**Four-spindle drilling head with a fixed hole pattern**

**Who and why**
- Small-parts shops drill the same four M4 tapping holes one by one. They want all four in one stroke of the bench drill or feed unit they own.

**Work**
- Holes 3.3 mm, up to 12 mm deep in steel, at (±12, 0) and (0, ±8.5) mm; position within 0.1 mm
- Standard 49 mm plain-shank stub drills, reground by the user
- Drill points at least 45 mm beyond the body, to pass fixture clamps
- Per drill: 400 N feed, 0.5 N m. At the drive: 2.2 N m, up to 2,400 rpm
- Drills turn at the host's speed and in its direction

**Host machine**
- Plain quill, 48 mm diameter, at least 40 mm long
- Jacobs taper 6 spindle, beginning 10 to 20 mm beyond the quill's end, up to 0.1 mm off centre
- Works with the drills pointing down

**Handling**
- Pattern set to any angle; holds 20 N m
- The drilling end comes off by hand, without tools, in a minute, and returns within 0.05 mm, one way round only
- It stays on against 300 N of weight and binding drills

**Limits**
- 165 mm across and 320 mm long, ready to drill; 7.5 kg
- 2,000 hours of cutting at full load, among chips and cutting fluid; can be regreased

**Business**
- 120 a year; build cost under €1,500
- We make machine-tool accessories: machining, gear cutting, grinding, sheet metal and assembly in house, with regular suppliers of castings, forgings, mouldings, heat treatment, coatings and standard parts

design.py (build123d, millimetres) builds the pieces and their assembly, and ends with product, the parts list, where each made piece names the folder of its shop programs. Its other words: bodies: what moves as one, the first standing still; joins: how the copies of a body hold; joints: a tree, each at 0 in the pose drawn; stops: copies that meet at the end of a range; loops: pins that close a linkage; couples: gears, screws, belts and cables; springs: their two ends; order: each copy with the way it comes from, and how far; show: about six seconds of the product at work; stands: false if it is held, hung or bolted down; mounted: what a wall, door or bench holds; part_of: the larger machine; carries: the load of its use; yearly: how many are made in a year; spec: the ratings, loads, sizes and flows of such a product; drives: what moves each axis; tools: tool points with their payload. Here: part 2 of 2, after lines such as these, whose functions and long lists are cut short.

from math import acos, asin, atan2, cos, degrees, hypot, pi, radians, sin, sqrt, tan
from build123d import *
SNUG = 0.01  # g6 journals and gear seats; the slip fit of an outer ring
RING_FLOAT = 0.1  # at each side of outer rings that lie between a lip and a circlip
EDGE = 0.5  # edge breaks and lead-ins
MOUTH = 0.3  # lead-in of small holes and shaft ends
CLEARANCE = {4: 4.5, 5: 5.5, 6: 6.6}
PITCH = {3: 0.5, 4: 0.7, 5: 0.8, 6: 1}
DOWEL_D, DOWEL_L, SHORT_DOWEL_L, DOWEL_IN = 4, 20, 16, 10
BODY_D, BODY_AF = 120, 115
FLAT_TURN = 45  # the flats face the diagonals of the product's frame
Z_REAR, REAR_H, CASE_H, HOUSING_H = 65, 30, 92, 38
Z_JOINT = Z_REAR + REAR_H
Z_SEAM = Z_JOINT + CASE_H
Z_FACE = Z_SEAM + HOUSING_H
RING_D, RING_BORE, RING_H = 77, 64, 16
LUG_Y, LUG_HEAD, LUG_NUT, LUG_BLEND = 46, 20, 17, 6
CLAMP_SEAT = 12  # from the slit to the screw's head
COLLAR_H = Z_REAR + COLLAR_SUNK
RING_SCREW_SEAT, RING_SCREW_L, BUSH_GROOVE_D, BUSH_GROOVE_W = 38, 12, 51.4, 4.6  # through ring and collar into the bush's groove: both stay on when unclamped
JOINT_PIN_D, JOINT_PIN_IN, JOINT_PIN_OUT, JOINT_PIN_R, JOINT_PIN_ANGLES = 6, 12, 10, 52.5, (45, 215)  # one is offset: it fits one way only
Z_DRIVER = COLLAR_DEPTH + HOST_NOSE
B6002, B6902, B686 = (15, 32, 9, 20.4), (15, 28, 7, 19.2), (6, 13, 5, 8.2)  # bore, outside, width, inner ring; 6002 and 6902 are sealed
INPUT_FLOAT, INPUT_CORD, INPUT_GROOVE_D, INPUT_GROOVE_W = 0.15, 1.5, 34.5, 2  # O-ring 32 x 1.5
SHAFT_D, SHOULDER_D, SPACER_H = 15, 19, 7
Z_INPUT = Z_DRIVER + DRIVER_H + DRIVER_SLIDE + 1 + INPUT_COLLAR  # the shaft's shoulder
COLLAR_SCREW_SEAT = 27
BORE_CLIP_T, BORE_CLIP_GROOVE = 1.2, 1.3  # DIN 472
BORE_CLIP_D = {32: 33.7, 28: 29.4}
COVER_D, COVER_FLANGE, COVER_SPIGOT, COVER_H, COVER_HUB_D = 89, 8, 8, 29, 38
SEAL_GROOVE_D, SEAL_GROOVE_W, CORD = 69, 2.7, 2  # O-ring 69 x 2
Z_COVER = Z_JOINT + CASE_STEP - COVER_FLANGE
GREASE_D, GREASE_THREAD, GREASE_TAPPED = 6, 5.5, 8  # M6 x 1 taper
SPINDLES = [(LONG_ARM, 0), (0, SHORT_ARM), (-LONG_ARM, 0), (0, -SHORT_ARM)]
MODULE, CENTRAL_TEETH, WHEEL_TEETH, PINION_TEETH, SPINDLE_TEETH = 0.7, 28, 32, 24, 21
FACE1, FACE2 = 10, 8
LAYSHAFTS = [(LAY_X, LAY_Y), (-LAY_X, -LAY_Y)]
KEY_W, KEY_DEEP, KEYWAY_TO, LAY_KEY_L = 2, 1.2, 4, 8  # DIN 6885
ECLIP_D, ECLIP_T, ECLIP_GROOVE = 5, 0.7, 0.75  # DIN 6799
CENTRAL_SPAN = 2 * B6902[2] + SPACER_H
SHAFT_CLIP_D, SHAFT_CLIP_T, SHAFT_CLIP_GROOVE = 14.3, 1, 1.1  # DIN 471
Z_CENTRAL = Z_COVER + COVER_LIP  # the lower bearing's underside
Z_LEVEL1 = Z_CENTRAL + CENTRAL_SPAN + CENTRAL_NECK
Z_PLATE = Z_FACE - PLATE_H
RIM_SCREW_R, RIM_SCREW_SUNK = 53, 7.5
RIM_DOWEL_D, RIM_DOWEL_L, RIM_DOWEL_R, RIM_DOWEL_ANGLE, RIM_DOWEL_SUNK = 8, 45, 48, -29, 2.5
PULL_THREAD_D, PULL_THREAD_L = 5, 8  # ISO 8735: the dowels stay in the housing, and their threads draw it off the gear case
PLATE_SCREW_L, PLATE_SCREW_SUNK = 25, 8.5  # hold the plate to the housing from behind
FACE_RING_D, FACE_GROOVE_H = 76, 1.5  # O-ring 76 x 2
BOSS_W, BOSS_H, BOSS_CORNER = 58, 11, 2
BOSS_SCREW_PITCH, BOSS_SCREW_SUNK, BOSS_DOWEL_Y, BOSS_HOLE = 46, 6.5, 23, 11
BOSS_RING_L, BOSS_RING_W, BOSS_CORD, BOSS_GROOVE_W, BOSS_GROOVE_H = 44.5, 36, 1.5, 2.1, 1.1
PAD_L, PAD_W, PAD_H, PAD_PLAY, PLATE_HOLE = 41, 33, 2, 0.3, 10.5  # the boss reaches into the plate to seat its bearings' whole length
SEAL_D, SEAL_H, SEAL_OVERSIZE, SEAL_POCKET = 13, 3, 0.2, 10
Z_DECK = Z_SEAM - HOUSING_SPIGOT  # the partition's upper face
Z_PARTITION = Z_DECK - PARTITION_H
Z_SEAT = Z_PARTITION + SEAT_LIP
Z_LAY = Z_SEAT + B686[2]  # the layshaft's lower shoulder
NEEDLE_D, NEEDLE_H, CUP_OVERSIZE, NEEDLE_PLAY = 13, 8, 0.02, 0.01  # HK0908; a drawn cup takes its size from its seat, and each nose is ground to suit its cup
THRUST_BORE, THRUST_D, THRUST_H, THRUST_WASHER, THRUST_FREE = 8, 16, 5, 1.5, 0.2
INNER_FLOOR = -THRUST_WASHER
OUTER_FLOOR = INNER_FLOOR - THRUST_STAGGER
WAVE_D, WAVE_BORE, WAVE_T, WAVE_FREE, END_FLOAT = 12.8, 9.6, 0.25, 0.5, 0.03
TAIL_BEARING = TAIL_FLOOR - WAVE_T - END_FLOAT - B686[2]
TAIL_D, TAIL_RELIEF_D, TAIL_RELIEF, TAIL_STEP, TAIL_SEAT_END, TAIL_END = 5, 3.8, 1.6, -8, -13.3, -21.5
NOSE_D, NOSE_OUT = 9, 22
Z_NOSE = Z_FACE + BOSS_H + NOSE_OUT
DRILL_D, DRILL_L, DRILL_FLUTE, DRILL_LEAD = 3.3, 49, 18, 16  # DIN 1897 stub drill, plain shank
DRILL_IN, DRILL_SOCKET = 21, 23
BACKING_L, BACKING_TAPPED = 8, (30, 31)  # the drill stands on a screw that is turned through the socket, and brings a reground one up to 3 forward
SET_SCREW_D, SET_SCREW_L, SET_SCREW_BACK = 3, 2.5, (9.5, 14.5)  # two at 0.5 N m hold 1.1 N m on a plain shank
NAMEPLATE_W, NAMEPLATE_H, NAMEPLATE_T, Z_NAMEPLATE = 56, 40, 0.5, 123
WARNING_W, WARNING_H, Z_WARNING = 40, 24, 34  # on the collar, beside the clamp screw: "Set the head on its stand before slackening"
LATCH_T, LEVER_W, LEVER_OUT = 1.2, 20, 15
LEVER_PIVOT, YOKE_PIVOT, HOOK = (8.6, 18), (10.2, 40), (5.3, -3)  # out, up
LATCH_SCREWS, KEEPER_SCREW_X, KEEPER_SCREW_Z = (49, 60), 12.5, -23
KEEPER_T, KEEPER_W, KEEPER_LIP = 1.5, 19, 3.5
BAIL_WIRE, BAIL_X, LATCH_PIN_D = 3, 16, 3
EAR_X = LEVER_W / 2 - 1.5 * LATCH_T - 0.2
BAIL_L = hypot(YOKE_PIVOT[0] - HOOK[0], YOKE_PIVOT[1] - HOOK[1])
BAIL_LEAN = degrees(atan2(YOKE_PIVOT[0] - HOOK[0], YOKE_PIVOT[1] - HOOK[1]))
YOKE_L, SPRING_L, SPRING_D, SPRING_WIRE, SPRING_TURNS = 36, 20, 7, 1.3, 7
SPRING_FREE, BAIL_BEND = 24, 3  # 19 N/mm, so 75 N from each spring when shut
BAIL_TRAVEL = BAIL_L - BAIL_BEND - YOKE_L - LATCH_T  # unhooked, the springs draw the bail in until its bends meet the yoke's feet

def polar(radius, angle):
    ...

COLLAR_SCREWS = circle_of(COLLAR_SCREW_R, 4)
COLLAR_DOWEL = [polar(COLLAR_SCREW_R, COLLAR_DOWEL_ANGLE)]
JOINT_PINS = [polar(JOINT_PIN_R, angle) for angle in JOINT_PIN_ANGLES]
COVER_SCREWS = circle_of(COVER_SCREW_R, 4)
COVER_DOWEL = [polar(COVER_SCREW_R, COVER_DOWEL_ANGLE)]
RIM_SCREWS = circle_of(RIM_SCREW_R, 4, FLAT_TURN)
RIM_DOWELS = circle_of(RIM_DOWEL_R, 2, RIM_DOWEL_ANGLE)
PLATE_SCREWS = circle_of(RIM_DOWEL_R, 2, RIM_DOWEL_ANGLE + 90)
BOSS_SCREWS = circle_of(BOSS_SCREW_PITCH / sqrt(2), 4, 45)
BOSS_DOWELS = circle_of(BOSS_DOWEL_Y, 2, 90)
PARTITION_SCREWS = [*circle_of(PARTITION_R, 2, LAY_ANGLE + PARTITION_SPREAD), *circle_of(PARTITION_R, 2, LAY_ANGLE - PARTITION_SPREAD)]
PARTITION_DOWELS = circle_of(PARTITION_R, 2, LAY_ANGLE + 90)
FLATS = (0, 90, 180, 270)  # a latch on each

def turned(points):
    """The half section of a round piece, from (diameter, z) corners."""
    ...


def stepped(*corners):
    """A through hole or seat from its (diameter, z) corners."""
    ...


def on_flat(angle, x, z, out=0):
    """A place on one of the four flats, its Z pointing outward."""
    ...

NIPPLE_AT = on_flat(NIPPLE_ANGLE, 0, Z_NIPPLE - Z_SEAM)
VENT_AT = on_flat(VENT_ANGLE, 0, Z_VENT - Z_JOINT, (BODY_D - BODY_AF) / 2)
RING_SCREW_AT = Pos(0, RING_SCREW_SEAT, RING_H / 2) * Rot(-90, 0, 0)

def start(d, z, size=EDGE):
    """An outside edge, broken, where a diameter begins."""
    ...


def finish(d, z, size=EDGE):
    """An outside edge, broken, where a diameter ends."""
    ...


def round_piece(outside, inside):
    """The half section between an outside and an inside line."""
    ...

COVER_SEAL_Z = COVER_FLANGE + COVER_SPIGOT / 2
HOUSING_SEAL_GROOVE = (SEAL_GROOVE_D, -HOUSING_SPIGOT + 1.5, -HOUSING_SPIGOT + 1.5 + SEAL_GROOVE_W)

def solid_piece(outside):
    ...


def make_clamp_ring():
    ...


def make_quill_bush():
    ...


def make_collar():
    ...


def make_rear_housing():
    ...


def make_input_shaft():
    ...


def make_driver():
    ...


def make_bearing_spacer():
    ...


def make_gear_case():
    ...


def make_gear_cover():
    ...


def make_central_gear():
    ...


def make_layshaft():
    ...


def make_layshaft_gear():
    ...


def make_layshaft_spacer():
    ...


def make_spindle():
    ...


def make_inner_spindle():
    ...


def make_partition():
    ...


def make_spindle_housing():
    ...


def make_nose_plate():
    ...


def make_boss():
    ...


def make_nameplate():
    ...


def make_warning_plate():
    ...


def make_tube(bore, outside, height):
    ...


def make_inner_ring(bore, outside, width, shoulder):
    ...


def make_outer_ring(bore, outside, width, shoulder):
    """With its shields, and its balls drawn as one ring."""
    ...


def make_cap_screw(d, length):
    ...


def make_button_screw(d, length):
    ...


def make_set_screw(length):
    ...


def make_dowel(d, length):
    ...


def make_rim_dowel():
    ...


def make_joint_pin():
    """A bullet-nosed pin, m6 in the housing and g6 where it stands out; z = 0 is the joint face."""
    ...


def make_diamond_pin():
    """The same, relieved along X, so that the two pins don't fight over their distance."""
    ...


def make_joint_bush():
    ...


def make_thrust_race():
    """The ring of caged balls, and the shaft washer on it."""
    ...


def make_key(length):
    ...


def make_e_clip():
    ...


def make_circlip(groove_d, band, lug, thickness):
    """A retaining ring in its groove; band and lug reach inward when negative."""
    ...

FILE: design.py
def make_tail_nut():
    across, hexagon, height = 8, 4.7, 6.2
    with BuildPart() as nut:
        with BuildSketch():
            RegularPolygon(across / 2, 6, major_radius=False)
        extrude(amount=height)
        revolve(round_piece([(across - 0.1, 0), (9.3, EDGE), (9.3, hexagon - EDGE), (7.5, hexagon), (6.4, height)], [(TAIL_D, 0), (TAIL_D, height)]), Axis.Z, mode=Mode.INTERSECT)
    return nut.part


def grease_fitting(head):
    """A taper thread, a hexagon of 7, and a turned head on it."""
    with BuildPart() as fitting:
        revolve(solid_piece([*start(GREASE_D, -GREASE_THREAD), (GREASE_D, 0), *head]), Axis.Z)
        with BuildSketch():
            RegularPolygon(7 / 2, 6, major_radius=False)
        extrude(amount=3)
        add(stepped((2, -GREASE_THREAD), (2, 3)), mode=Mode.SUBTRACT)
    return fitting.part


def make_grease_nipple():
    return grease_fitting([(GREASE_D, 3), (4.8, 4), (4.8, 5.5), (6.5, 6.8), (6.5, 7.6), (4.4, 9.5)])


def make_relief_valve():
    return grease_fitting([(GREASE_D, 3), (4, 3), (4, 4), *start(6.5, 4, MOUTH), *finish(6.5, 6)])


def make_o_ring(bore, cord):
    with BuildPart() as ring:
        Torus((bore + cord) / 2, cord / 2)
    return ring.part


def make_boss_o_ring():
    with BuildPart() as ring:
        with BuildSketch(mode=Mode.PRIVATE) as track:
            SlotOverall(BOSS_RING_L, BOSS_RING_W)
        path = track.sketch.wire()
        with BuildSketch(Plane(path @ 0, z_dir=path % 0)):
            Circle(BOSS_CORD / 2)
        sweep(path=path)
    return ring.part


def make_lip_seal():
    with BuildPart() as seal:
        revolve(turned([(SEAL_D - 0.4, 0), (SEAL_D + SEAL_OVERSIZE, 0.3), (SEAL_D + SEAL_OVERSIZE, SEAL_H - 0.3), (SEAL_D - 0.4, SEAL_H), (10, SEAL_H), (NOSE_D - 0.3, 0.8), (9.8, 0.5), (10.8, 2), (11.6, 2), (11.6, 0)]), Axis.Z)
    return seal.part


def make_drill():
    shank, point = DRILL_L - DRILL_FLUTE, DRILL_D / 2 / tan(radians(59))
    with BuildSketch() as web:
        Circle((DRILL_D - 0.1) / 2)
        with PolarLocations(0.45 * DRILL_D, 2, 90):
            Circle(0.35 * DRILL_D, mode=Mode.SUBTRACT)
    twist = 360 * DRILL_FLUTE / DRILL_LEAD
    with BuildPart() as drill:
        revolve(solid_piece([*start(DRILL_D - SNUG, 0), (DRILL_D - SNUG, shank)]), Axis.Z)
        with Locations((0, 0, shank)):
            add(Solid.extrude_linear_with_rotation(web.face(), (0, 0, 0), (0, 0, DRILL_FLUTE), twist))
        for lip in (twist, twist + 180):
            split(bisect_by=Plane((0, 0, DRILL_L - 0.05), z_dir=(*polar(point, lip), DRILL_D / 2)), keep=Keep.BOTTOM)
    return drill.part


def side(out, up):
    """A point of a latch's side view, on Plane.YZ."""
    return -out, up


def make_latch_base():
    inner = 2 * EAR_X + LATCH_T
    with BuildPart() as base:
        with BuildSketch(Plane.XZ) as plan:
            for width, low, high in ((inner, 13, 30), (LEVER_W, 30, 45), (18, 45, 65)):
                with Locations((0, low)):
                    Rectangle(width, high - low, align=(Align.CENTER, Align.MIN))
            fillet(plan.vertices().group_by(Axis.Y)[-1], 1.5)
            with Locations(*[(0, z) for z in LATCH_SCREWS]):
                Circle(3.4 / 2, mode=Mode.SUBTRACT)
        extrude(amount=LATCH_T)
        with BuildSketch(Plane.YZ.offset(inner / 2)):
            Polygon(side(0, 14), side(0, 28), side(3, 28), side(LEVER_PIVOT[0] + 2, LEVER_PIVOT[1] + 3), side(LEVER_PIVOT[0], LEVER_PIVOT[1] - 3.8), align=None)
            with Locations(side(*LEVER_PIVOT)):
                Circle(3.9)
        ear = extrude(amount=-LATCH_T)
        mirror(ear, Plane.YZ)
        with Locations((0, *side(*LEVER_PIVOT))):
            Cylinder(LATCH_PIN_D / 2, LEVER_W + 0.6, rotation=(0, 90, 0))
    return base.part


def make_latch_lever():
    nose, crease = LEVER_OUT - LEVER_PIVOT[0], 44
    with BuildPart() as lever:
        with BuildSketch(Plane.YZ):
            with BuildLine():
                RadiusArc(side(LEVER_PIVOT[0], LEVER_PIVOT[1] - nose), side(LEVER_OUT, LEVER_PIVOT[1]), nose)
                Line(side(LEVER_OUT, LEVER_PIVOT[1]), side(LEVER_OUT, crease))
                ThreePointArc(side(LEVER_OUT, crease), side(8.6, 54), side(10, 63.5))
                Line(side(10, 63.5), side(8.9, 64))
                ThreePointArc(side(8.9, 64), side(7.4, 53.8), side(LEVER_OUT - LATCH_T, crease - 0.5))
                Line(side(LEVER_OUT - LATCH_T, crease - 0.5), side(LEVER_OUT - LATCH_T, LEVER_PIVOT[1]))
                RadiusArc(side(LEVER_OUT - LATCH_T, LEVER_PIVOT[1]), side(LEVER_PIVOT[0], LEVER_PIVOT[1] - nose + LATCH_T), LATCH_T - nose)
                Line(side(LEVER_PIVOT[0], LEVER_PIVOT[1] - nose + LATCH_T), side(LEVER_PIVOT[0], LEVER_PIVOT[1] - nose))
            make_face()
        extrude(amount=LEVER_W / 2, both=True)
        with BuildSketch(Plane.XZ):
            Polygon((-LEVER_W / 2, 0), (LEVER_W / 2, 0), (LEVER_W / 2, crease), (8, 65), (-8, 65), (-LEVER_W / 2, crease), align=None)
        extrude(amount=2 * LEVER_OUT, mode=Mode.INTERSECT)
        with Locations((-EAR_X, 0, 0), (EAR_X, 0, 0)):
            Box(LATCH_T + 0.4, 2 * LEVER_OUT, LEVER_PIVOT[1] + 6, align=(Align.CENTER, Align.MAX, Align.MIN), mode=Mode.SUBTRACT)
        with BuildSketch(Plane.YZ.offset(LEVER_W / 2)):
            Polygon(side(LEVER_OUT, LEVER_PIVOT[1]), side(LEVER_OUT, crease), side(LATCH_T, crease), side(LATCH_T, 33), side(LEVER_PIVOT[0] - nose, 28), side(LEVER_PIVOT[0] - nose, LEVER_PIVOT[1]), align=None)
            with Locations(side(*LEVER_PIVOT)):
                Circle(nose)
            with Locations(side(*LEVER_PIVOT), side(*YOKE_PIVOT)):
                Circle(LATCH_PIN_D / 2 + 0.05, mode=Mode.SUBTRACT)
        cheek = extrude(amount=-LATCH_T)
        mirror(cheek, Plane.YZ)
    return lever.part


def make_latch_yoke():
    """Two straps on the lever's cross pin, which is the origin; the springs stand on their turned-out feet."""
    inner = LEVER_W / 2 + 0.15
    with BuildPart() as yoke:
        with BuildSketch(Plane.YZ.offset(inner)):
            Circle(3.2)
            Rectangle(6.4, YOKE_L + LATCH_T, align=(Align.CENTER, Align.MAX))
        extrude(amount=1)
        with BuildSketch(Plane.XY.offset(-YOKE_L)):
            with Locations((BAIL_X, 0)):
                Circle(3.2)
                Rectangle(BAIL_X - inner, 6.4, align=(Align.MAX, Align.CENTER))
                Circle(BAIL_WIRE / 2 + 0.1, mode=Mode.SUBTRACT)
        extrude(amount=-LATCH_T)
        with Locations(Rot(0, 90, 0)):
            add(stepped((LATCH_PIN_D, 0), (LATCH_PIN_D, inner + 1), (5, inner + 1), (4.6, inner + 1.7), (3, inner + 2.1)))
        mirror(about=Plane.YZ)
    return yoke.part


def make_latch_bail():
    """A wire U with a head on each leg, about the yoke's origin."""
    head = SPRING_L - YOKE_L
    with BuildPart() as bail:
        with BuildLine(Plane.XZ) as wire:
            FilletPolyline((-BAIL_X, head), (-BAIL_X, -BAIL_L), (BAIL_X, -BAIL_L), (BAIL_X, head), radius=BAIL_BEND)
        with BuildSketch(Plane(wire.line @ 0, z_dir=wire.line % 0)):
            Circle(BAIL_WIRE / 2)
        sweep(path=wire.line)
        with Locations((-BAIL_X, 0, head), (BAIL_X, 0, head)):
            add(stepped((6, 0), (6, 1), (3.6, 1), (2.6, 3)))
    return bail.part


def make_latch_spring():
    rise = SPRING_L - SPRING_WIRE
    with BuildPart() as spring:
        with BuildLine() as coil:
            Helix(rise / SPRING_TURNS, rise, (SPRING_D - SPRING_WIRE) / 2, center=(0, 0, SPRING_WIRE / 2))
        with BuildSketch(Plane(coil.line @ 0, z_dir=coil.line % 0)):
            Circle(SPRING_WIRE / 2)
        sweep(path=coil.line, is_frenet=True)
    return spring.part


def make_keeper():
    curl = HOOK[0] - KEEPER_T
    centre = (HOOK[0], HOOK[1] + BAIL_WIRE / 2 - curl)
    with BuildPart() as keeper:
        with BuildSketch(Plane.YZ):
            with Locations(side(*centre)):
                Circle(HOOK[0])
                Rectangle(2 * HOOK[0], 2 * HOOK[0], align=(Align.CENTER, Align.MAX), mode=Mode.SUBTRACT)
                Rectangle(2 * HOOK[0], KEEPER_LIP, align=(Align.CENTER, Align.MAX))
                Circle(curl, mode=Mode.SUBTRACT)
                Rectangle(2 * curl, KEEPER_LIP, align=(Align.CENTER, Align.MAX), mode=Mode.SUBTRACT)
        extrude(amount=KEEPER_W / 2, both=True)
        with BuildSketch(Plane.XZ):
            with Locations((0, KEEPER_SCREW_Z)):
                SlotCenterToCenter(2 * KEEPER_SCREW_X, 9)
            Polygon((-KEEPER_SCREW_X, KEEPER_SCREW_Z), (KEEPER_SCREW_X, KEEPER_SCREW_Z), (KEEPER_W / 2, -14), (KEEPER_W / 2, centre[1]), (-KEEPER_W / 2, centre[1]), (-KEEPER_W / 2, -14), align=None)
            with Locations((0, KEEPER_SCREW_Z - 4.5)):
                SlotOverall(16, 5, mode=Mode.SUBTRACT)
            with Locations((-KEEPER_SCREW_X, KEEPER_SCREW_Z), (KEEPER_SCREW_X, KEEPER_SCREW_Z)):
                Circle(CLEARANCE[4] / 2, mode=Mode.SUBTRACT)
        extrude(amount=KEEPER_T)
    return keeper.part


# Places

HEAD = Rot(0, 0, FLAT_TURN)
FLIP = Rot(180, 0, 0)


def at(z, place=(0, 0), turn=0):
    return HEAD * Pos(*place, z) * Rot(0, 0, turn)


def meshed(driver, driver_turn, driver_teeth, follower, teeth, near=0):
    """The turn, nearest to near, at which a follower's gap meets its driver's tooth."""
    line = degrees(atan2(follower[1] - driver[1], follower[0] - driver[0]))
    step = 360 / teeth
    turn = line + 180 + step / 2 - (driver_turn - line) * driver_teeth / teeth
    return turn + step * round((near - turn) / step)


LAY_TURNS = [meshed((0, 0), 0, CENTRAL_TEETH, place, WHEEL_TEETH) for place in LAYSHAFTS]
SET_SCREW_WAYS = (0, 90, 225, 300)  # each set screw stands where a key reaches it
SPINDLE_TURNS = [meshed(LAYSHAFTS[k // 2], LAY_TURNS[k // 2], PINION_TEETH, place, SPINDLE_TEETH, SET_SCREW_WAYS[k]) for k, place in enumerate(SPINDLES)]
LAY_AT = [at(0, place, turn) for place, turn in zip(LAYSHAFTS, LAY_TURNS)]
SPINDLE_AT = [at(0, place, turn) for place, turn in zip(SPINDLES, SPINDLE_TURNS)]
THRUST_AT = [at(Z_DECK + floor, place) for place, floor in zip(SPINDLES, (OUTER_FLOOR, INNER_FLOOR) * 2)]
LATCH_AT = [HEAD * Rot(0, 0, angle) * Pos(0, -BODY_AF / 2, Z_JOINT) for angle in FLATS]
YOKE_AT = [place * Pos(0, *side(*YOKE_PIVOT)) * Rot(BAIL_LEAN, 0, 0) for place in LATCH_AT]
CENTRAL_BEARINGS = (Z_CENTRAL, Z_CENTRAL + B6902[2] + SPACER_H)
LAY_BEARINGS = [at(z, place) for place in LAYSHAFTS for z in (Z_SEAT, Z_PLATE)]
TAIL_BEARINGS = [at(Z_DECK + TAIL_BEARING, place) for place in SPINDLES]
DIAMOND_TURN = sum(JOINT_PIN_ANGLES) / 2 - 90  # along the line between the pins


def up(z):
    return Pos(0, 0, z)


if __name__ == "__main__":
    layshaft, layshaft_gear, layshaft_spacer = make_layshaft(), make_layshaft_gear(), make_layshaft_spacer()
    spindle, inner_spindle, drill = make_spindle(), make_inner_spindle(), make_drill()
    central_inner, central_outer = make_inner_ring(*B6902), make_outer_ring(*B6902)
    small_inner, small_outer = make_inner_ring(*B686), make_outer_ring(*B686)
    needle, lip_seal = make_tube(NOSE_D + NEEDLE_PLAY, NEEDLE_D + CUP_OVERSIZE, NEEDLE_H), make_lip_seal()
    thrust_seat, thrust_race = make_tube(THRUST_BORE + THRUST_FREE, THRUST_D, THRUST_WASHER), make_thrust_race()
    wave_washer, tail_nut = make_tube(WAVE_BORE, WAVE_D, WAVE_T + END_FLOAT), make_tail_nut()  # the washer is drawn flat, at its fitted height
    lay_key, e_clip, shaft_circlip = make_key(LAY_KEY_L), make_e_clip(), make_circlip(SHAFT_CLIP_D, 2.2, 3.6, SHAFT_CLIP_T)
    set_screw, backing_screw = make_set_screw(SET_SCREW_L), make_set_screw(BACKING_L)
    collar_screw, rim_screw, boss_screw, cover_screw = make_cap_screw(5, 35), make_cap_screw(5, 40), make_cap_screw(4, 10), make_cap_screw(4, 16)
    partition_screw, plate_screw = make_cap_screw(4, 25), make_cap_screw(4, PLATE_SCREW_L)
    latch_screw, keeper_screw = make_button_screw(3, 8), make_button_screw(4, 8)
    short_dowel, dowel, rim_dowel = make_dowel(DOWEL_D, SHORT_DOWEL_L), make_dowel(DOWEL_D, DOWEL_L), make_rim_dowel()
    joint_bush, spigot_ring = make_joint_bush(), make_o_ring(SEAL_GROOVE_D, CORD)
    latch_base, latch_lever, latch_yoke, latch_bail, latch_spring, keeper = make_latch_base(), make_latch_lever(), make_latch_yoke(), make_latch_bail(), make_latch_spring(), make_keeper()

    assembly = Compound(children=[
        at(0) * make_quill_bush(),  # Quill bush-1
        at(0, turn=-FLAT_TURN) * make_collar(),  # Collar-1
        at(0) * make_clamp_ring(),  # Clamp ring-1
        at(RING_H / 2, (-CLAMP_SEAT, -LUG_Y)) * Rot(0, -90, 0) * make_cap_screw(6, 25),  # Clamp screw-1
        HEAD * RING_SCREW_AT * make_button_screw(4, RING_SCREW_L),  # Ring screw-1
        at(Z_REAR) * make_rear_housing(),  # Rear housing-1
        *[at(Z_REAR + COLLAR_SCREW_SEAT, place) * collar_screw for place in COLLAR_SCREWS],  # Collar screw
        at(COLLAR_H - DOWEL_IN, COLLAR_DOWEL[0]) * short_dowel,  # Short dowel-1
        at(Z_JOINT, JOINT_PINS[0]) * make_joint_pin(),  # Joint pin-1
        at(Z_JOINT, JOINT_PINS[1], DIAMOND_TURN) * make_diamond_pin(),  # Diamond pin-1
        at(Z_INPUT) * make_outer_ring(*B6002),  # Input bearing outer-1
        at(Z_INPUT) * make_inner_ring(*B6002),  # Input bearing inner-1
        at(Z_INPUT + B6002[2] / 2) * make_o_ring(B6002[1], INPUT_CORD),  # Input O-ring-1
        at(Z_INPUT - RING_FLOAT - BORE_CLIP_T) * make_circlip(BORE_CLIP_D[32], -3.2, -4.8, BORE_CLIP_T),  # Input circlip-1
        at(Z_INPUT) * make_input_shaft(),  # Input shaft-1
        at(Z_DRIVER) * make_driver(),  # Driver-1
        at(Z_JOINT) * make_gear_case(),  # Gear case-1
        *[at(Z_JOINT, place) * joint_bush for place in JOINT_PINS],  # Joint bush
        at(Z_COVER) * make_gear_cover(),  # Gear cover-1
        *[at(Z_COVER, place) * FLIP * cover_screw for place in COVER_SCREWS],  # Cover screw
        at(Z_COVER + COVER_FLANGE + DOWEL_IN - SHORT_DOWEL_L, COVER_DOWEL[0]) * short_dowel,  # Short dowel-2
        at(Z_JOINT) * VENT_AT * make_relief_valve(),  # Relief valve-1
        at(Z_COVER + COVER_SEAL_Z) * spigot_ring,  # Spigot O-ring-1
        *[at(z) * central_outer for z in CENTRAL_BEARINGS],  # Central bearing outer
        *[at(z) * central_inner for z in CENTRAL_BEARINGS],  # Central bearing inner
        at(Z_CENTRAL + B6902[2]) * make_bearing_spacer(),  # Bearing spacer-1
        at(Z_CENTRAL + CENTRAL_SPAN + RING_FLOAT) * make_circlip(BORE_CLIP_D[28], -2.4, -2.9, BORE_CLIP_T),  # Cover circlip-1
        at(Z_CENTRAL) * make_central_gear(),  # Central gear-1
        *[at(z) * shaft_circlip for z in (Z_CENTRAL - SHAFT_CLIP_T, Z_INPUT + B6002[2])],  # Shaft circlip
        at(Z_SEAM) * make_spindle_housing(),  # Spindle housing-1
        at(Z_SEAM) * NIPPLE_AT * make_grease_nipple(),  # Grease nipple-1
        at(Z_SEAM + HOUSING_SEAL_GROOVE[1] + SEAL_GROOVE_W / 2) * spigot_ring,  # Spigot O-ring-2
        at(Z_PARTITION) * make_partition(),  # Partition-1
        *[at(Z_PARTITION, place) * FLIP * partition_screw for place in PARTITION_SCREWS],  # Partition screw
        *[at(Z_DECK + DOWEL_IN - DOWEL_L, place) * dowel for place in PARTITION_DOWELS],  # Dowel
        *[place * small_outer for place in LAY_BEARINGS],  # Layshaft bearing outer
        *[place * small_inner for place in LAY_BEARINGS],  # Layshaft bearing inner
        *[place * up(Z_LAY) * layshaft for place in LAY_AT],  # Layshaft
        *[place * up(Z_LEVEL1 + FACE1) * layshaft_spacer for place in LAY_AT],  # Layshaft spacer
        *[place * up(Z_LEVEL1 + FACE1 / 2) * lay_key for place in LAY_AT],  # Layshaft key
        *[place * up(Z_LEVEL1) * layshaft_gear for place in LAY_AT],  # Layshaft gear
        at(Z_PLATE - FACE_GROOVE_H + CORD / 2) * make_o_ring(FACE_RING_D, CORD),  # Plate O-ring-1
        at(Z_PLATE) * make_nose_plate(),  # Nose plate-1
        *[at(Z_SEAM + PLATE_SCREW_SUNK, place) * FLIP * plate_screw for place in PLATE_SCREWS],  # Plate screw
        *[at(Z_FACE - RIM_SCREW_SUNK, place) * rim_screw for place in RIM_SCREWS],  # Rim screw
        *[at(Z_FACE - RIM_DOWEL_SUNK - RIM_DOWEL_L, place) * rim_dowel for place in RIM_DOWELS],  # Rim dowel
        *[at(Z_FACE - PAD_H, place) * needle for place in SPINDLES],  # Needle bearing
        *[place * thrust_seat for place in THRUST_AT],  # Thrust bearing seat
        *[place * up(THRUST_WASHER) * thrust_race for place in THRUST_AT],  # Thrust bearing race
        *[place * up(Z_DECK) * spindle for place in SPINDLE_AT[::2]],  # Spindle
        *[place * up(Z_DECK) * inner_spindle for place in SPINDLE_AT[1::2]],  # Inner spindle
        *[place * up(B686[2]) * wave_washer for place in TAIL_BEARINGS],  # Wave washer
        *[place * small_outer for place in TAIL_BEARINGS],  # Tail bearing outer
        *[place * small_inner for place in TAIL_BEARINGS],  # Tail bearing inner
        *[place * FLIP * tail_nut for place in TAIL_BEARINGS],  # Tail nut
        *[place * up(Z_LEVEL1 - ECLIP_T) * Rot(0, 0, 180) * e_clip for place in LAY_AT],  # E-clip
        at(Z_FACE) * make_boss(),  # Boss-1
        at(Z_FACE + BOSS_GROOVE_H - BOSS_CORD / 2) * make_boss_o_ring(),  # Boss O-ring-1
        *[at(Z_FACE + SEAL_POCKET - SEAL_H, place) * lip_seal for place in SPINDLES],  # Lip seal
        *[at(Z_FACE + BOSS_H - BOSS_SCREW_SUNK, place) * boss_screw for place in BOSS_SCREWS],  # Boss screw
        *[at(Z_FACE + BOSS_H - SHORT_DOWEL_L, place) * short_dowel for place in BOSS_DOWELS],  # Short dowel
        *[place * up(Z_NOSE - DRILL_IN) * backing_screw for place in SPINDLE_AT],  # Backing screw
        *[place * up(Z_NOSE - DRILL_IN) * drill for place in SPINDLE_AT],  # Drill
        *[place * Pos((DRILL_D - SNUG) / 2 + SET_SCREW_L, 0, Z_NOSE - back) * Rot(0, 90, 0) * set_screw for place in SPINDLE_AT for back in SET_SCREW_BACK],  # Set screw
        up(Z_NAMEPLATE) * Rot(0, 0, -90) * make_nameplate(),  # Nameplate-1
        at(Z_WARNING, turn=-90) * make_warning_plate(),  # Warning plate-1
        *[place * latch_base for place in LATCH_AT],  # Latch base
        *[place * latch_lever for place in LATCH_AT],  # Latch lever
        *[place * latch_yoke for place in YOKE_AT],  # Latch yoke
        *[place * latch_bail for place in YOKE_AT],  # Latch bail
        *[place * Pos(x, 0, -YOKE_L) * latch_spring for place in YOKE_AT for x in (-BAIL_X, BAIL_X)],  # Latch spring
        *[HEAD * on_flat(angle, 0, Z_JOINT + z, LATCH_T) * latch_screw for angle in FLATS for z in LATCH_SCREWS],  # Latch screw
        *[place * keeper for place in LATCH_AT],  # Keeper
        *[HEAD * on_flat(angle, x, Z_JOINT + KEEPER_SCREW_Z, KEEPER_T) * keeper_screw for angle in FLATS for x in (-KEEPER_SCREW_X, KEEPER_SCREW_X)],  # Keeper screw
    ])

ORANGE, GEAR_STEEL, LIGHT_ALLOY = "#ffa312 paint", "case-hardening steel 16MnCr5", "aluminium 6061-T6"
LATCH = f"stainless spring-loaded toggle latch, 150 N, springs {SPRING_FREE} free and {SPRING_L} fitted"
GREASE_THREADS = [{"male": True, "d": GREASE_D, "pitch": PITCH[GREASE_D], "from": [0, 0, 0], "to": [0, 0, -GREASE_THREAD]}]


def made(folder, material, finish, **more):
    return {"folder": folder, "material": material, "finish": finish, **more}


def bought(name, material, finish, grams, **more):
    return {"bought": name, "material": material, "finish": finish, "grams": grams, **more}


PIECES = {
    "Quill bush": made("quill_bush", "steel C45", "blackened steel"),
    "Collar": made("collar", LIGHT_ALLOY, ORANGE),
    "Clamp ring": made("clamp_ring", "steel C45", "blackened steel"),
    "Rear housing": made("rear_housing", LIGHT_ALLOY, ORANGE),
    "Input shaft": made("input_shaft", GEAR_STEEL, "steel"),
    "Driver": made("driver", GEAR_STEEL, "steel"),
    "Bearing spacer": made("bearing_spacer", "free-cutting steel 11SMnPb30", "steel"),
    "Gear case": made("gear_case", LIGHT_ALLOY, ORANGE),
    "Gear cover": made("gear_cover", LIGHT_ALLOY, "aluminium"),
    "Central gear": made("central_gear", GEAR_STEEL, "steel"),
    "Layshaft": made("layshaft", GEAR_STEEL, "steel"),
    "Layshaft gear": made("layshaft_gear", GEAR_STEEL, "steel"),
    "Layshaft spacer": made("layshaft_spacer", "free-cutting steel 11SMnPb30", "steel"),
    "Partition": made("partition", "steel C45", "steel"),
    "Spindle housing": made("spindle_housing", LIGHT_ALLOY, ORANGE),
    "Nose plate": made("nose_plate", "steel C45", "nickel"),
    "Boss": made("boss", "steel C45", "nickel"),
    "Spindle": made("spindle", GEAR_STEEL, "steel"),
    "Inner spindle": made("inner_spindle", GEAR_STEEL, "steel"),
    "Nameplate": made("nameplate", "stainless steel 304", "stainless steel"),
    "Warning plate": made("warning_plate", "stainless steel 304", "stainless steel"),
    "Clamp screw": {"bought": "ISO4762 M6x25", "finish": "blackened steel"},
    "Collar screw": {"bought": "ISO4762 M5x35", "finish": "blackened steel"},
    "Rim screw": {"bought": "ISO4762 M5x40", "finish": "blackened steel"},
    "Boss screw": {"bought": "ISO4762 M4x10", "finish": "blackened steel"},
    "Cover screw": {"bought": "ISO4762 M4x16", "finish": "blackened steel"},
    "Partition screw": {"bought": "ISO4762 M4x25", "finish": "blackened steel"},
    "Plate screw": {"bought": "ISO4762 M4x25", "finish": "blackened steel"},
    "Ring screw": {"bought": "ISO7380 M4x12", "finish": "blackened steel"},
    "Latch screw": {"bought": "ISO7380 M3x8", "finish": "stainless steel"},
    "Keeper screw": {"bought": "ISO7380 M4x8", "finish": "blackened steel"},
    "Set screw": {"bought": "ISO4026 M3x2.5", "finish": "blackened steel"},
    "Backing screw": {"bought": "ISO4026 M3x8", "finish": "blackened steel"},
    "Tail nut": {"bought": "ISO7040 M5"},
    "Short dowel": {"bought": "ISO2338 4x16"},
    "Dowel": {"bought": "ISO2338 4x20"},
    "E-clip": {"bought": "DIN6799 5"},
    "Input bearing outer": {"bought": "BEARING 6002"},
    "Input bearing inner": {"bought": "BEARING 6002"},
    "Central bearing outer": {"bought": "BEARING 6902"},
    "Central bearing inner": {"bought": "BEARING 6902"},
    "Layshaft bearing outer": {"bought": "BEARING 686"},
    "Layshaft bearing inner": {"bought": "BEARING 686"},
    "Tail bearing outer": {"bought": "BEARING 686"},
    "Tail bearing inner": {"bought": "BEARING 686"},
    "Input O-ring": {"bought": "ORING 32x1.5", "material": "rubber NBR"},
    "Spigot O-ring": {"bought": "ORING 69x2", "material": "rubber NBR"},
    "Plate O-ring": {"bought": "ORING 76x2", "material": "rubber NBR"},
    "Boss O-ring": bought("O-ring 40 x 1.5 NBR", "rubber NBR", "black rubber", 0.3),
    "Lip seal": bought("shaft seal G 9 x 13 x 3 NBR", "rubber NBR", "black rubber", 0.5),
    "Needle bearing": bought("drawn cup needle roller bearing HK0908, 9 x 13 x 8", "bearing steel 100Cr6", "steel", 3),
    "Thrust bearing seat": bought("thrust ball bearing F8-16M, 8 x 16 x 5", "bearing steel 100Cr6", "steel", 1.5),
    "Thrust bearing race": bought("thrust ball bearing F8-16M, 8 x 16 x 5", "bearing steel 100Cr6", "steel", 2.5),
    "Wave washer": bought(f"bearing preload wave washer {WAVE_D} x {WAVE_BORE} x {WAVE_T}, {WAVE_FREE} high when free", "spring steel", "blackened steel", 0.1, flexible=True),
    "Rim dowel": bought("pull dowel ISO 8735 8 x 45", "bearing steel 100Cr6", "steel", 16,
                        threads=[{"male": False, "d": PULL_THREAD_D, "pitch": PITCH[PULL_THREAD_D], "from": [0, 0, RIM_DOWEL_L], "to": [0, 0, RIM_DOWEL_L - PULL_THREAD_L]}]),
    "Joint pin": bought("hardened and ground locating dowel pin 6 x 22, shank m6, bullet nose g6", "bearing steel 100Cr6", "steel", 4.6),
    "Diamond pin": bought("hardened and ground diamond locating dowel pin 6 x 22, shank m6, bullet nose g6", "bearing steel 100Cr6", "steel", 4.0),
    "Joint bush": bought("hardened drill bush DIN 179 A 6 x 10", "bearing steel 100Cr6", "steel", 4),
    "Input circlip": bought("circlip DIN 472 32 x 1.2", "spring steel", "blackened steel", 2.2, flexible=True),
    "Cover circlip": bought("inverted circlip JV 28 x 1.2, for a DIN 472 groove", "spring steel", "blackened steel", 1.7, flexible=True),
    "Shaft circlip": bought("circlip DIN 471 15 x 1", "spring steel", "blackened steel", 0.7, flexible=True),
    "Grease nipple": bought("grease nipple DIN 71412 A M6 x 1", "free-cutting steel 11SMnPb30", "zinc steel", 3, threads=GREASE_THREADS),
    "Relief valve": bought("grease relief valve M6 x 1, opens at 0.05 bar", "free-cutting steel 11SMnPb30", "zinc steel", 2.5, threads=GREASE_THREADS),
    "Layshaft key": bought("parallel key DIN 6885 A 2 x 2 x 8", "steel C45", "steel", 0.2),
    "Drill": bought("HSS stub drill DIN 1897 3.3 x 49", "high-speed tool steel M2", "steel", 2.7),
    "Latch base": bought(LATCH, "stainless steel 304", "stainless steel", 13),
    "Latch lever": bought(LATCH, "stainless steel 304", "stainless steel", 18),
    "Latch yoke": bought(LATCH, "stainless steel 304", "stainless steel", 6),
    "Latch bail": bought(LATCH, "stainless steel 304", "stainless steel", 5),
    "Latch spring": bought(LATCH, "stainless spring steel 301", "stainless steel", 1.3),
    "Keeper": bought("stainless keeper for the toggle latch", "stainless steel 304", "stainless steel", 9),
}

UP, DOWN = [0, 0, 1], [0, 0, -1]
FOUR, TWO = (1, 2, 3, 4), (1, 2)
SPINDLE_COPY = dict(zip(FOUR, ("Spindle-1", "Inner spindle-1", "Spindle-2", "Inner spindle-2")))


def copies(name, *numbers):
    return [f"{name}-{k}" for k in numbers]


def point(place, x=0, y=0, z=0):
    return [round(v, 4) for v in (place * Pos(x, y, z)).position]


def way(place, x=0, y=0, z=0):
    return [round(v, 6) for v in (place * Pos(x, y, z)).position - place.position]


def put(names, direction=UP, travel=60, **more):
    return {"put": [names] if isinstance(names, str) else names, "from": direction, "travel": travel, **more}


def bearing(name, k):
    return [f"{name} bearing outer-{k}", f"{name} bearing inner-{k}"]


def latch(k):
    return [f"Latch base-{k}", f"Latch lever-{k}", f"Latch yoke-{k}", f"Latch bail-{k}", *copies("Latch spring", 2 * k - 1, 2 * k)]


BODIES = {
    "quill": ["Quill bush-1"],
    "rear": ["Collar-1", "Clamp ring-1", "Clamp screw-1", "Ring screw-1", "Rear housing-1", *copies("Collar screw", *FOUR), "Short dowel-1", "Joint pin-1", "Diamond pin-1", "Input bearing outer-1",
             "Input O-ring-1", "Input circlip-1", *copies("Keeper", *FOUR), *copies("Keeper screw", *range(1, 9)), "Warning plate-1"],
    # The driver turns with the input, but is fast on the host's taper and free to slide in the spline
    "input": ["Input shaft-1", "Input bearing inner-1", "Shaft circlip-2", "Driver-1"],
    "front": ["Gear case-1", *copies("Joint bush", *TWO), "Gear cover-1", *copies("Cover screw", *FOUR), "Short dowel-2", "Relief valve-1", "Grease nipple-1", *copies("Spigot O-ring", *TWO),
              *copies("Central bearing outer", *TWO), "Cover circlip-1", "Spindle housing-1", "Partition-1", *copies("Partition screw", *FOUR), *copies("Dowel", *TWO),
              *copies("Layshaft bearing outer", *FOUR), "Plate O-ring-1", "Nose plate-1", *copies("Plate screw", *TWO), *copies("Rim screw", *FOUR), *copies("Rim dowel", *TWO),
              *[f"{name}-{k}" for name in ("Needle bearing", "Thrust bearing seat", "Wave washer", "Tail bearing outer", "Lip seal", "Boss screw") for k in FOUR],
              "Boss-1", *copies("Short dowel", 3, 4), "Boss O-ring-1", "Nameplate-1", *copies("Latch base", *FOUR), *copies("Latch screw", *range(1, 9))],
    "central gear": ["Central gear-1", *copies("Central bearing inner", *TWO), "Bearing spacer-1", "Shaft circlip-1"],
    **{f"layshaft {k}": [f"Layshaft-{k}", f"Layshaft gear-{k}", f"Layshaft key-{k}", f"Layshaft spacer-{k}", f"E-clip-{k}", *copies("Layshaft bearing inner", 2 * k - 1, 2 * k)] for k in TWO},
    **{f"spindle {k}": [SPINDLE_COPY[k], *[f"{name}-{k}" for name in ("Thrust bearing race", "Tail bearing inner", "Tail nut", "Backing screw", "Drill")], *copies("Set screw", 2 * k - 1, 2 * k)] for k in FOUR},
    **{f"lever {k}": [f"Latch lever-{k}"] for k in FOUR},
    **{f"yoke {k}": [f"Latch yoke-{k}", *copies("Latch spring", 2 * k - 1, 2 * k)] for k in FOUR},
    **{f"bail {k}": [f"Latch bail-{k}"] for k in FOUR},
}

# All screws but the clamp, set and backing screws go in with medium threadlocker, which is not listed as a join
JOINS = [
    ["Clamp ring-1", "Collar-1", "clamp"],
    ["Short dowel-1", "Collar-1", "press"],
    ["Short dowel-2", "Gear case-1", "press"],
    ["Joint pin-1", "Rear housing-1", "press"],
    ["Diamond pin-1", "Rear housing-1", "press"],
    *[[f"Joint bush-{k}", "Gear case-1", "press"] for k in TWO],
    *[[f"Rim dowel-{k}", "Spindle housing-1", "press"] for k in TWO],
    *[[f"Dowel-{k}", "Spindle housing-1", "press"] for k in TWO],
    *[[f"Short dowel-{k + 2}", "Nose plate-1", "press"] for k in TWO],
    ["Input bearing inner-1", "Input shaft-1", "press"],
    *[[f"Central bearing inner-{k}", "Central gear-1", "press"] for k in TWO],
    *[[f"Layshaft bearing inner-{k}", f"Layshaft-{(k + 1) // 2}", "press"] for k in FOUR],
    *[[f"Tail bearing inner-{k}", SPINDLE_COPY[k], "press"] for k in FOUR],
    *[[f"Needle bearing-{k}", "Boss-1", "press"] for k in FOUR],
    *[[f"Lip seal-{k}", "Boss-1", "press"] for k in FOUR],
    ["Input circlip-1", "Rear housing-1", "snap"],
    ["Cover circlip-1", "Gear cover-1", "snap"],
    ["Shaft circlip-1", "Central gear-1", "snap"],
    ["Shaft circlip-2", "Input shaft-1", "snap"],
    ["Nameplate-1", "Gear case-1", "glue"],
    ["Warning plate-1", "Collar-1", "glue"],
]

LEVER_OPEN, YOKE_CLEAR, LIFT = 100, -105, 45


def latches(lever, yoke=None):
    """All four latches at a lever angle. The springs keep the bail's bar in the hook until it is drawn right in; then it drops down the keeper's throat."""
    turn, arm = radians(lever), (YOKE_PIVOT[0] - LEVER_PIVOT[0], YOKE_PIVOT[1] - LEVER_PIVOT[1])
    out = LEVER_PIVOT[0] + arm[0] * cos(turn) + arm[1] * sin(turn) - HOOK[0]
    rise = LEVER_PIVOT[1] + arm[1] * cos(turn) - arm[0] * sin(turn) - HOOK[1]
    drawn_in = min(BAIL_L - hypot(out, rise), BAIL_TRAVEL)
    yoke = degrees(asin(out / (BAIL_L - drawn_in))) - BAIL_LEAN - lever if yoke is None else yoke
    return {f"{name} {k}": round(value, 2) for k in FOUR for name, value in (("lever", lever), ("yoke", yoke), ("bail", drawn_in))}


UNLATCHED = latches(LEVER_OPEN, YOKE_CLEAR)
LEVER_WAY = (0, 10, 20, 30, 40, 50, 80)

JOINTS = [
    {"name": "pattern angle", "type": "hinge", "on": "quill", "moves": "rear", "at": [0, 0, RING_H / 2], "axis": UP, "holds_by": ["Collar-1", "Quill bush-1"]},
    {"name": "input", "type": "hinge", "on": "rear", "moves": "input", "at": [0, 0, Z_INPUT], "axis": UP},
    # Shut, the four bails hold the front section in their keepers with 600 N. Only unlatched does it move: then a hand carries it, and it comes right off.
    {"name": "lift", "type": "slide", "on": "rear", "moves": "front", "at": [0, 0, Z_JOINT], "axis": UP, "range": [0, LIFT], "comes_out": True, "holds_by": "hand", "after": UNLATCHED},
    {"name": "spline", "type": "slide", "on": "input", "moves": "central gear", "at": [0, 0, Z_CENTRAL], "axis": UP, "range": [0, LIFT], "comes_out": True, "after": UNLATCHED},
    *[{"name": f"layshaft {k}", "type": "hinge", "on": "front", "moves": f"layshaft {k}", "at": point(place, z=Z_LAY), "axis": UP} for k, place in enumerate(LAY_AT, 1)],
    *[{"name": f"spindle {k}", "type": "hinge", "on": "front", "moves": f"spindle {k}", "at": point(place, z=Z_PLATE), "axis": UP} for k, place in enumerate(SPINDLE_AT, 1)],
    # Shut, a lever lies 5 degrees past centre, and the springs press it onto its base. As it opens the springs let go, and then the bail drops out of the hook and can be swung clear.
    *[{"name": f"lever {k}", "type": "hinge", "on": "front", "moves": f"lever {k}", "at": point(place, 0, *side(*LEVER_PIVOT)), "axis": way(place, x=1), "range": [0, LEVER_OPEN],
       "holds_by": [f"Latch lever-{k}", f"Latch base-{k}"]} for k, place in enumerate(LATCH_AT, 1)],
    *[{"name": f"yoke {k}", "type": "hinge", "on": f"lever {k}", "moves": f"yoke {k}", "at": point(place), "axis": way(place, x=1), "slack": True} for k, place in enumerate(YOKE_AT, 1)],
    *[{"name": f"bail {k}", "type": "slide", "on": f"yoke {k}", "moves": f"bail {k}", "at": point(place, z=-YOKE_L), "axis": way(place, z=1), "range": [-0.1, round(BAIL_TRAVEL, 2)],
       "after": {f"lever {k}": LEVER_OPEN, f"yoke {k}": YOKE_CLEAR}} for k, place in enumerate(YOKE_AT, 1)],
]

SPRINGS = [{"copy": f"Latch spring-{2 * k - 1 + leg}", "from": [f"yoke {k}", point(place, x, 0, -YOKE_L)], "to": [f"bail {k}", point(place, x, 0, SPRING_L - YOKE_L)]}
           for k, place in enumerate(YOKE_AT, 1) for leg, x in enumerate((-BAIL_X, BAIL_X))]

COUPLES = [
    *[{"follows": f"layshaft {k}", "drive": "input", "ratio": -CENTRAL_TEETH / WHEEL_TEETH, "between": [f"Layshaft gear-{k}", "Central gear-1"]} for k in TWO],
    *[{"follows": f"spindle {k}", "drive": f"layshaft {(k + 1) // 2}", "ratio": -PINION_TEETH / SPINDLE_TEETH, "between": [SPINDLE_COPY[k], f"Layshaft-{(k + 1) // 2}"]} for k in FOUR],
]

ORDER = [
    {"group": "input", "steps": [{"put": ["Input shaft-1"]}, put(bearing("Input", 1)), put("Shaft circlip-2")]},
    {"group": "rear section", "steps": [
        {"put": ["Rear housing-1"]},
        put("Input O-ring-1", DOWN),
        put("@input", DOWN, 80),
        put("Input circlip-1", DOWN),
        put("Driver-1", DOWN),  # on the machine it is driven onto the taper first, and the head, on its stand, is brought up over it
        {"group": "collar", "steps": [{"put": ["Collar-1"]}, put("Short dowel-1")]},
        put("@collar", DOWN),
        put(copies("Collar screw", *FOUR)),
        put(["Joint pin-1", "Diamond pin-1"]),
        put("Clamp ring-1", DOWN),
        put("Clamp screw-1", way(HEAD, x=-1)),
        put("Warning plate-1", way(HEAD, y=-1), 30),
    ]},
    {"put": ["Quill bush-1"]},
    put("@rear section"),
    put("Ring screw-1", way(HEAD, y=1), 30),
    {"group": "boss", "steps": [{"put": ["Boss-1"]}, put(copies("Lip seal", *FOUR), DOWN), put(copies("Needle bearing", *FOUR), DOWN), put("Boss O-ring-1", DOWN)]},
    # The spindle unit is dowelled and screwed up on its own, so that it can be set and run on the bench.
    {"group": "spindle unit", "steps": [
        {"put": ["Spindle housing-1"]},
        put(copies("Rim dowel", *TWO)),
        put(copies("Dowel", *TWO), DOWN),
        put("Partition-1", DOWN),
        put(copies("Partition screw", *FOUR), DOWN),
        *[put([f"Thrust bearing seat-{k}", f"Thrust bearing race-{k}"]) for k in (1, 3, 2, 4)],
        put(copies("Inner spindle", *TWO), UP, 80),
        put(copies("Spindle", *TWO), UP, 80),
        put(copies("Wave washer", *FOUR), DOWN),
        *[put(bearing("Tail", k), DOWN) for k in FOUR],
        put(copies("Tail nut", *FOUR), DOWN),  # each draws its bearing on, and is set against a dial once the boss is on
        *[step for k in TWO for step in (
            {"group": f"layshaft set {k}", "steps": [{"put": [f"Layshaft-{k}"]}, put(bearing("Layshaft", 2 * k)), put(bearing("Layshaft", 2 * k - 1), DOWN)]},
            put(f"@layshaft set {k}", UP, 120),
        )],
        put("Plate O-ring-1"),
        {"group": "plate", "steps": [{"put": ["Nose plate-1"]}, put(copies("Short dowel", 3, 4))]},
        put("@plate"),
        put(copies("Plate screw", *TWO), DOWN),
        put("@boss"),
        put(copies("Boss screw", *FOUR)),
        put(copies("Layshaft spacer", *TWO), DOWN),
        *[put(f"Layshaft key-{k}", way(place, x=1), 12) for k, place in enumerate(LAY_AT, 1)],
        put(copies("Layshaft gear", *TWO), DOWN),
        *[put(f"E-clip-{k}", way(place, x=1), 25) for k, place in enumerate(LAY_AT, 1)],
        put("Spigot O-ring-2", DOWN),
    ]},
    # The bearings are pressed on by their inner rings; the outer rings then slide into the cover, and stay free.
    {"group": "central", "steps": [{"put": ["Central gear-1"]}, put(bearing("Central", 2), DOWN), put("Bearing spacer-1", DOWN), put(bearing("Central", 1), DOWN), put("Shaft circlip-1", DOWN)]},
    {"group": "cover", "steps": [{"put": ["Gear cover-1"]}, put("@central"), put("Cover circlip-1"), put("Spigot O-ring-1")]},
    {"group": "front section", "steps": [
        {"put": ["Gear case-1"]},
        put(copies("Joint bush", *TWO), DOWN),
        put("Short dowel-2", DOWN),
        put("@spindle unit", UP, 80),
        put(copies("Rim screw", *FOUR)),
        put("@cover", DOWN, 90),
        put(copies("Cover screw", *FOUR), DOWN),
        put("Grease nipple-1", way(HEAD * NIPPLE_AT, z=1), 30),
        put("Relief valve-1", way(HEAD * VENT_AT, z=1), 30),
        put(copies("Backing screw", *FOUR)),
        put(copies("Drill", *FOUR)),
        *[put(copies("Set screw", 2 * k - 1, 2 * k), way(place, x=1), 30) for k, place in enumerate(SPINDLE_AT, 1)],
        put("Nameplate-1", [0, -1, 0], 30),
    ]},
    put("@front section"),
    *[step for k, place in enumerate(LATCH_AT, 1) for step in (
        put(f"Keeper-{k}", way(place, y=-1), 30),
        put(copies("Keeper screw", 2 * k - 1, 2 * k), way(place, y=-1), 30),
        {"put": latch(k), "path": [[0, 0, -9], way(place, y=-30)]},
        put(copies("Latch screw", 2 * k - 1, 2 * k), way(place, y=-1), 12, aside={f"Latch lever-{k}": way(place, y=-12)}),
    )],
]

product = {
    "name": "Four-spindle drilling head",
    "yearly": 120,
    "part_of": "drilling machine",
    "pieces": PIECES,
    "bodies": BODIES,
    "joins": JOINS,
    "joints": JOINTS,
    "couples": COUPLES,
    "springs": SPRINGS,
    "loops": [{"between": ["front", "central gear"], "at": [0, 0, Z_CENTRAL], "axis": UP}],
    "stops": [{"joint": "lift", "at": 0, "between": ["Gear case-1", "Rear housing-1"]},
              *[{"joint": f"lever {k}", "at": 0, "between": [f"Latch lever-{k}", f"Latch base-{k}"]} for k in FOUR]],
    # The host's spindle turns the driver and its quill feeds the head: it has no motor, supply, sensor or cable of its own.
    "drives": [],
    "order": ORDER,
    "mounted": ["Quill bush-1", "Driver-1"],  # on the host's quill and on its spindle
    "stands": False,
    "tools": [{"on": SPINDLE_COPY[k], "at": point(place, z=Z_NOSE), "payload_kg": 0.003} for k, place in enumerate(SPINDLE_AT, 1)],
    # The feed on each drill; and, on the latches, the front section's weight with four drills that bind as they are drawn out
    "carries": [*[{"on": [f"Drill-{k}"], "newtons": 400, "way": DOWN} for k in FOUR], {"on": ["Nose plate-1"], "newtons": 300, "way": UP}],
    "spec": {
        "grams": 6000,
        "size": [None, None, 286],
        "loads": [{"joint": "input", "newton_metres": 2.2}, *[{"joint": f"spindle {k}", "newton_metres": 0.5} for k in FOUR], {"joint": "pattern angle", "newton_metres": 20}],
    },
    "show": [
        {"move": {"input": 1440}, "seconds": 2, "steady": True},
        *[{"move": latches(angle), "seconds": 0.1, "steady": True} for angle in LEVER_WAY[1:]],
        {"move": UNLATCHED, "seconds": 0.3},
        {"move": {"lift": LIFT}, "seconds": 0.6},
        {"move": {"lift": 0}, "seconds": 0.6},
        {"move": latches(LEVER_WAY[-1]), "seconds": 0.3},
        *[{"move": latches(angle), "seconds": 0.1, "steady": True} for angle in LEVER_WAY[-2::-1]],
        {"move": {"pattern angle": 45}, "seconds": 0.6},
        {"move": {"input": 2520}, "seconds": 1.5, "steady": True},
    ],
}
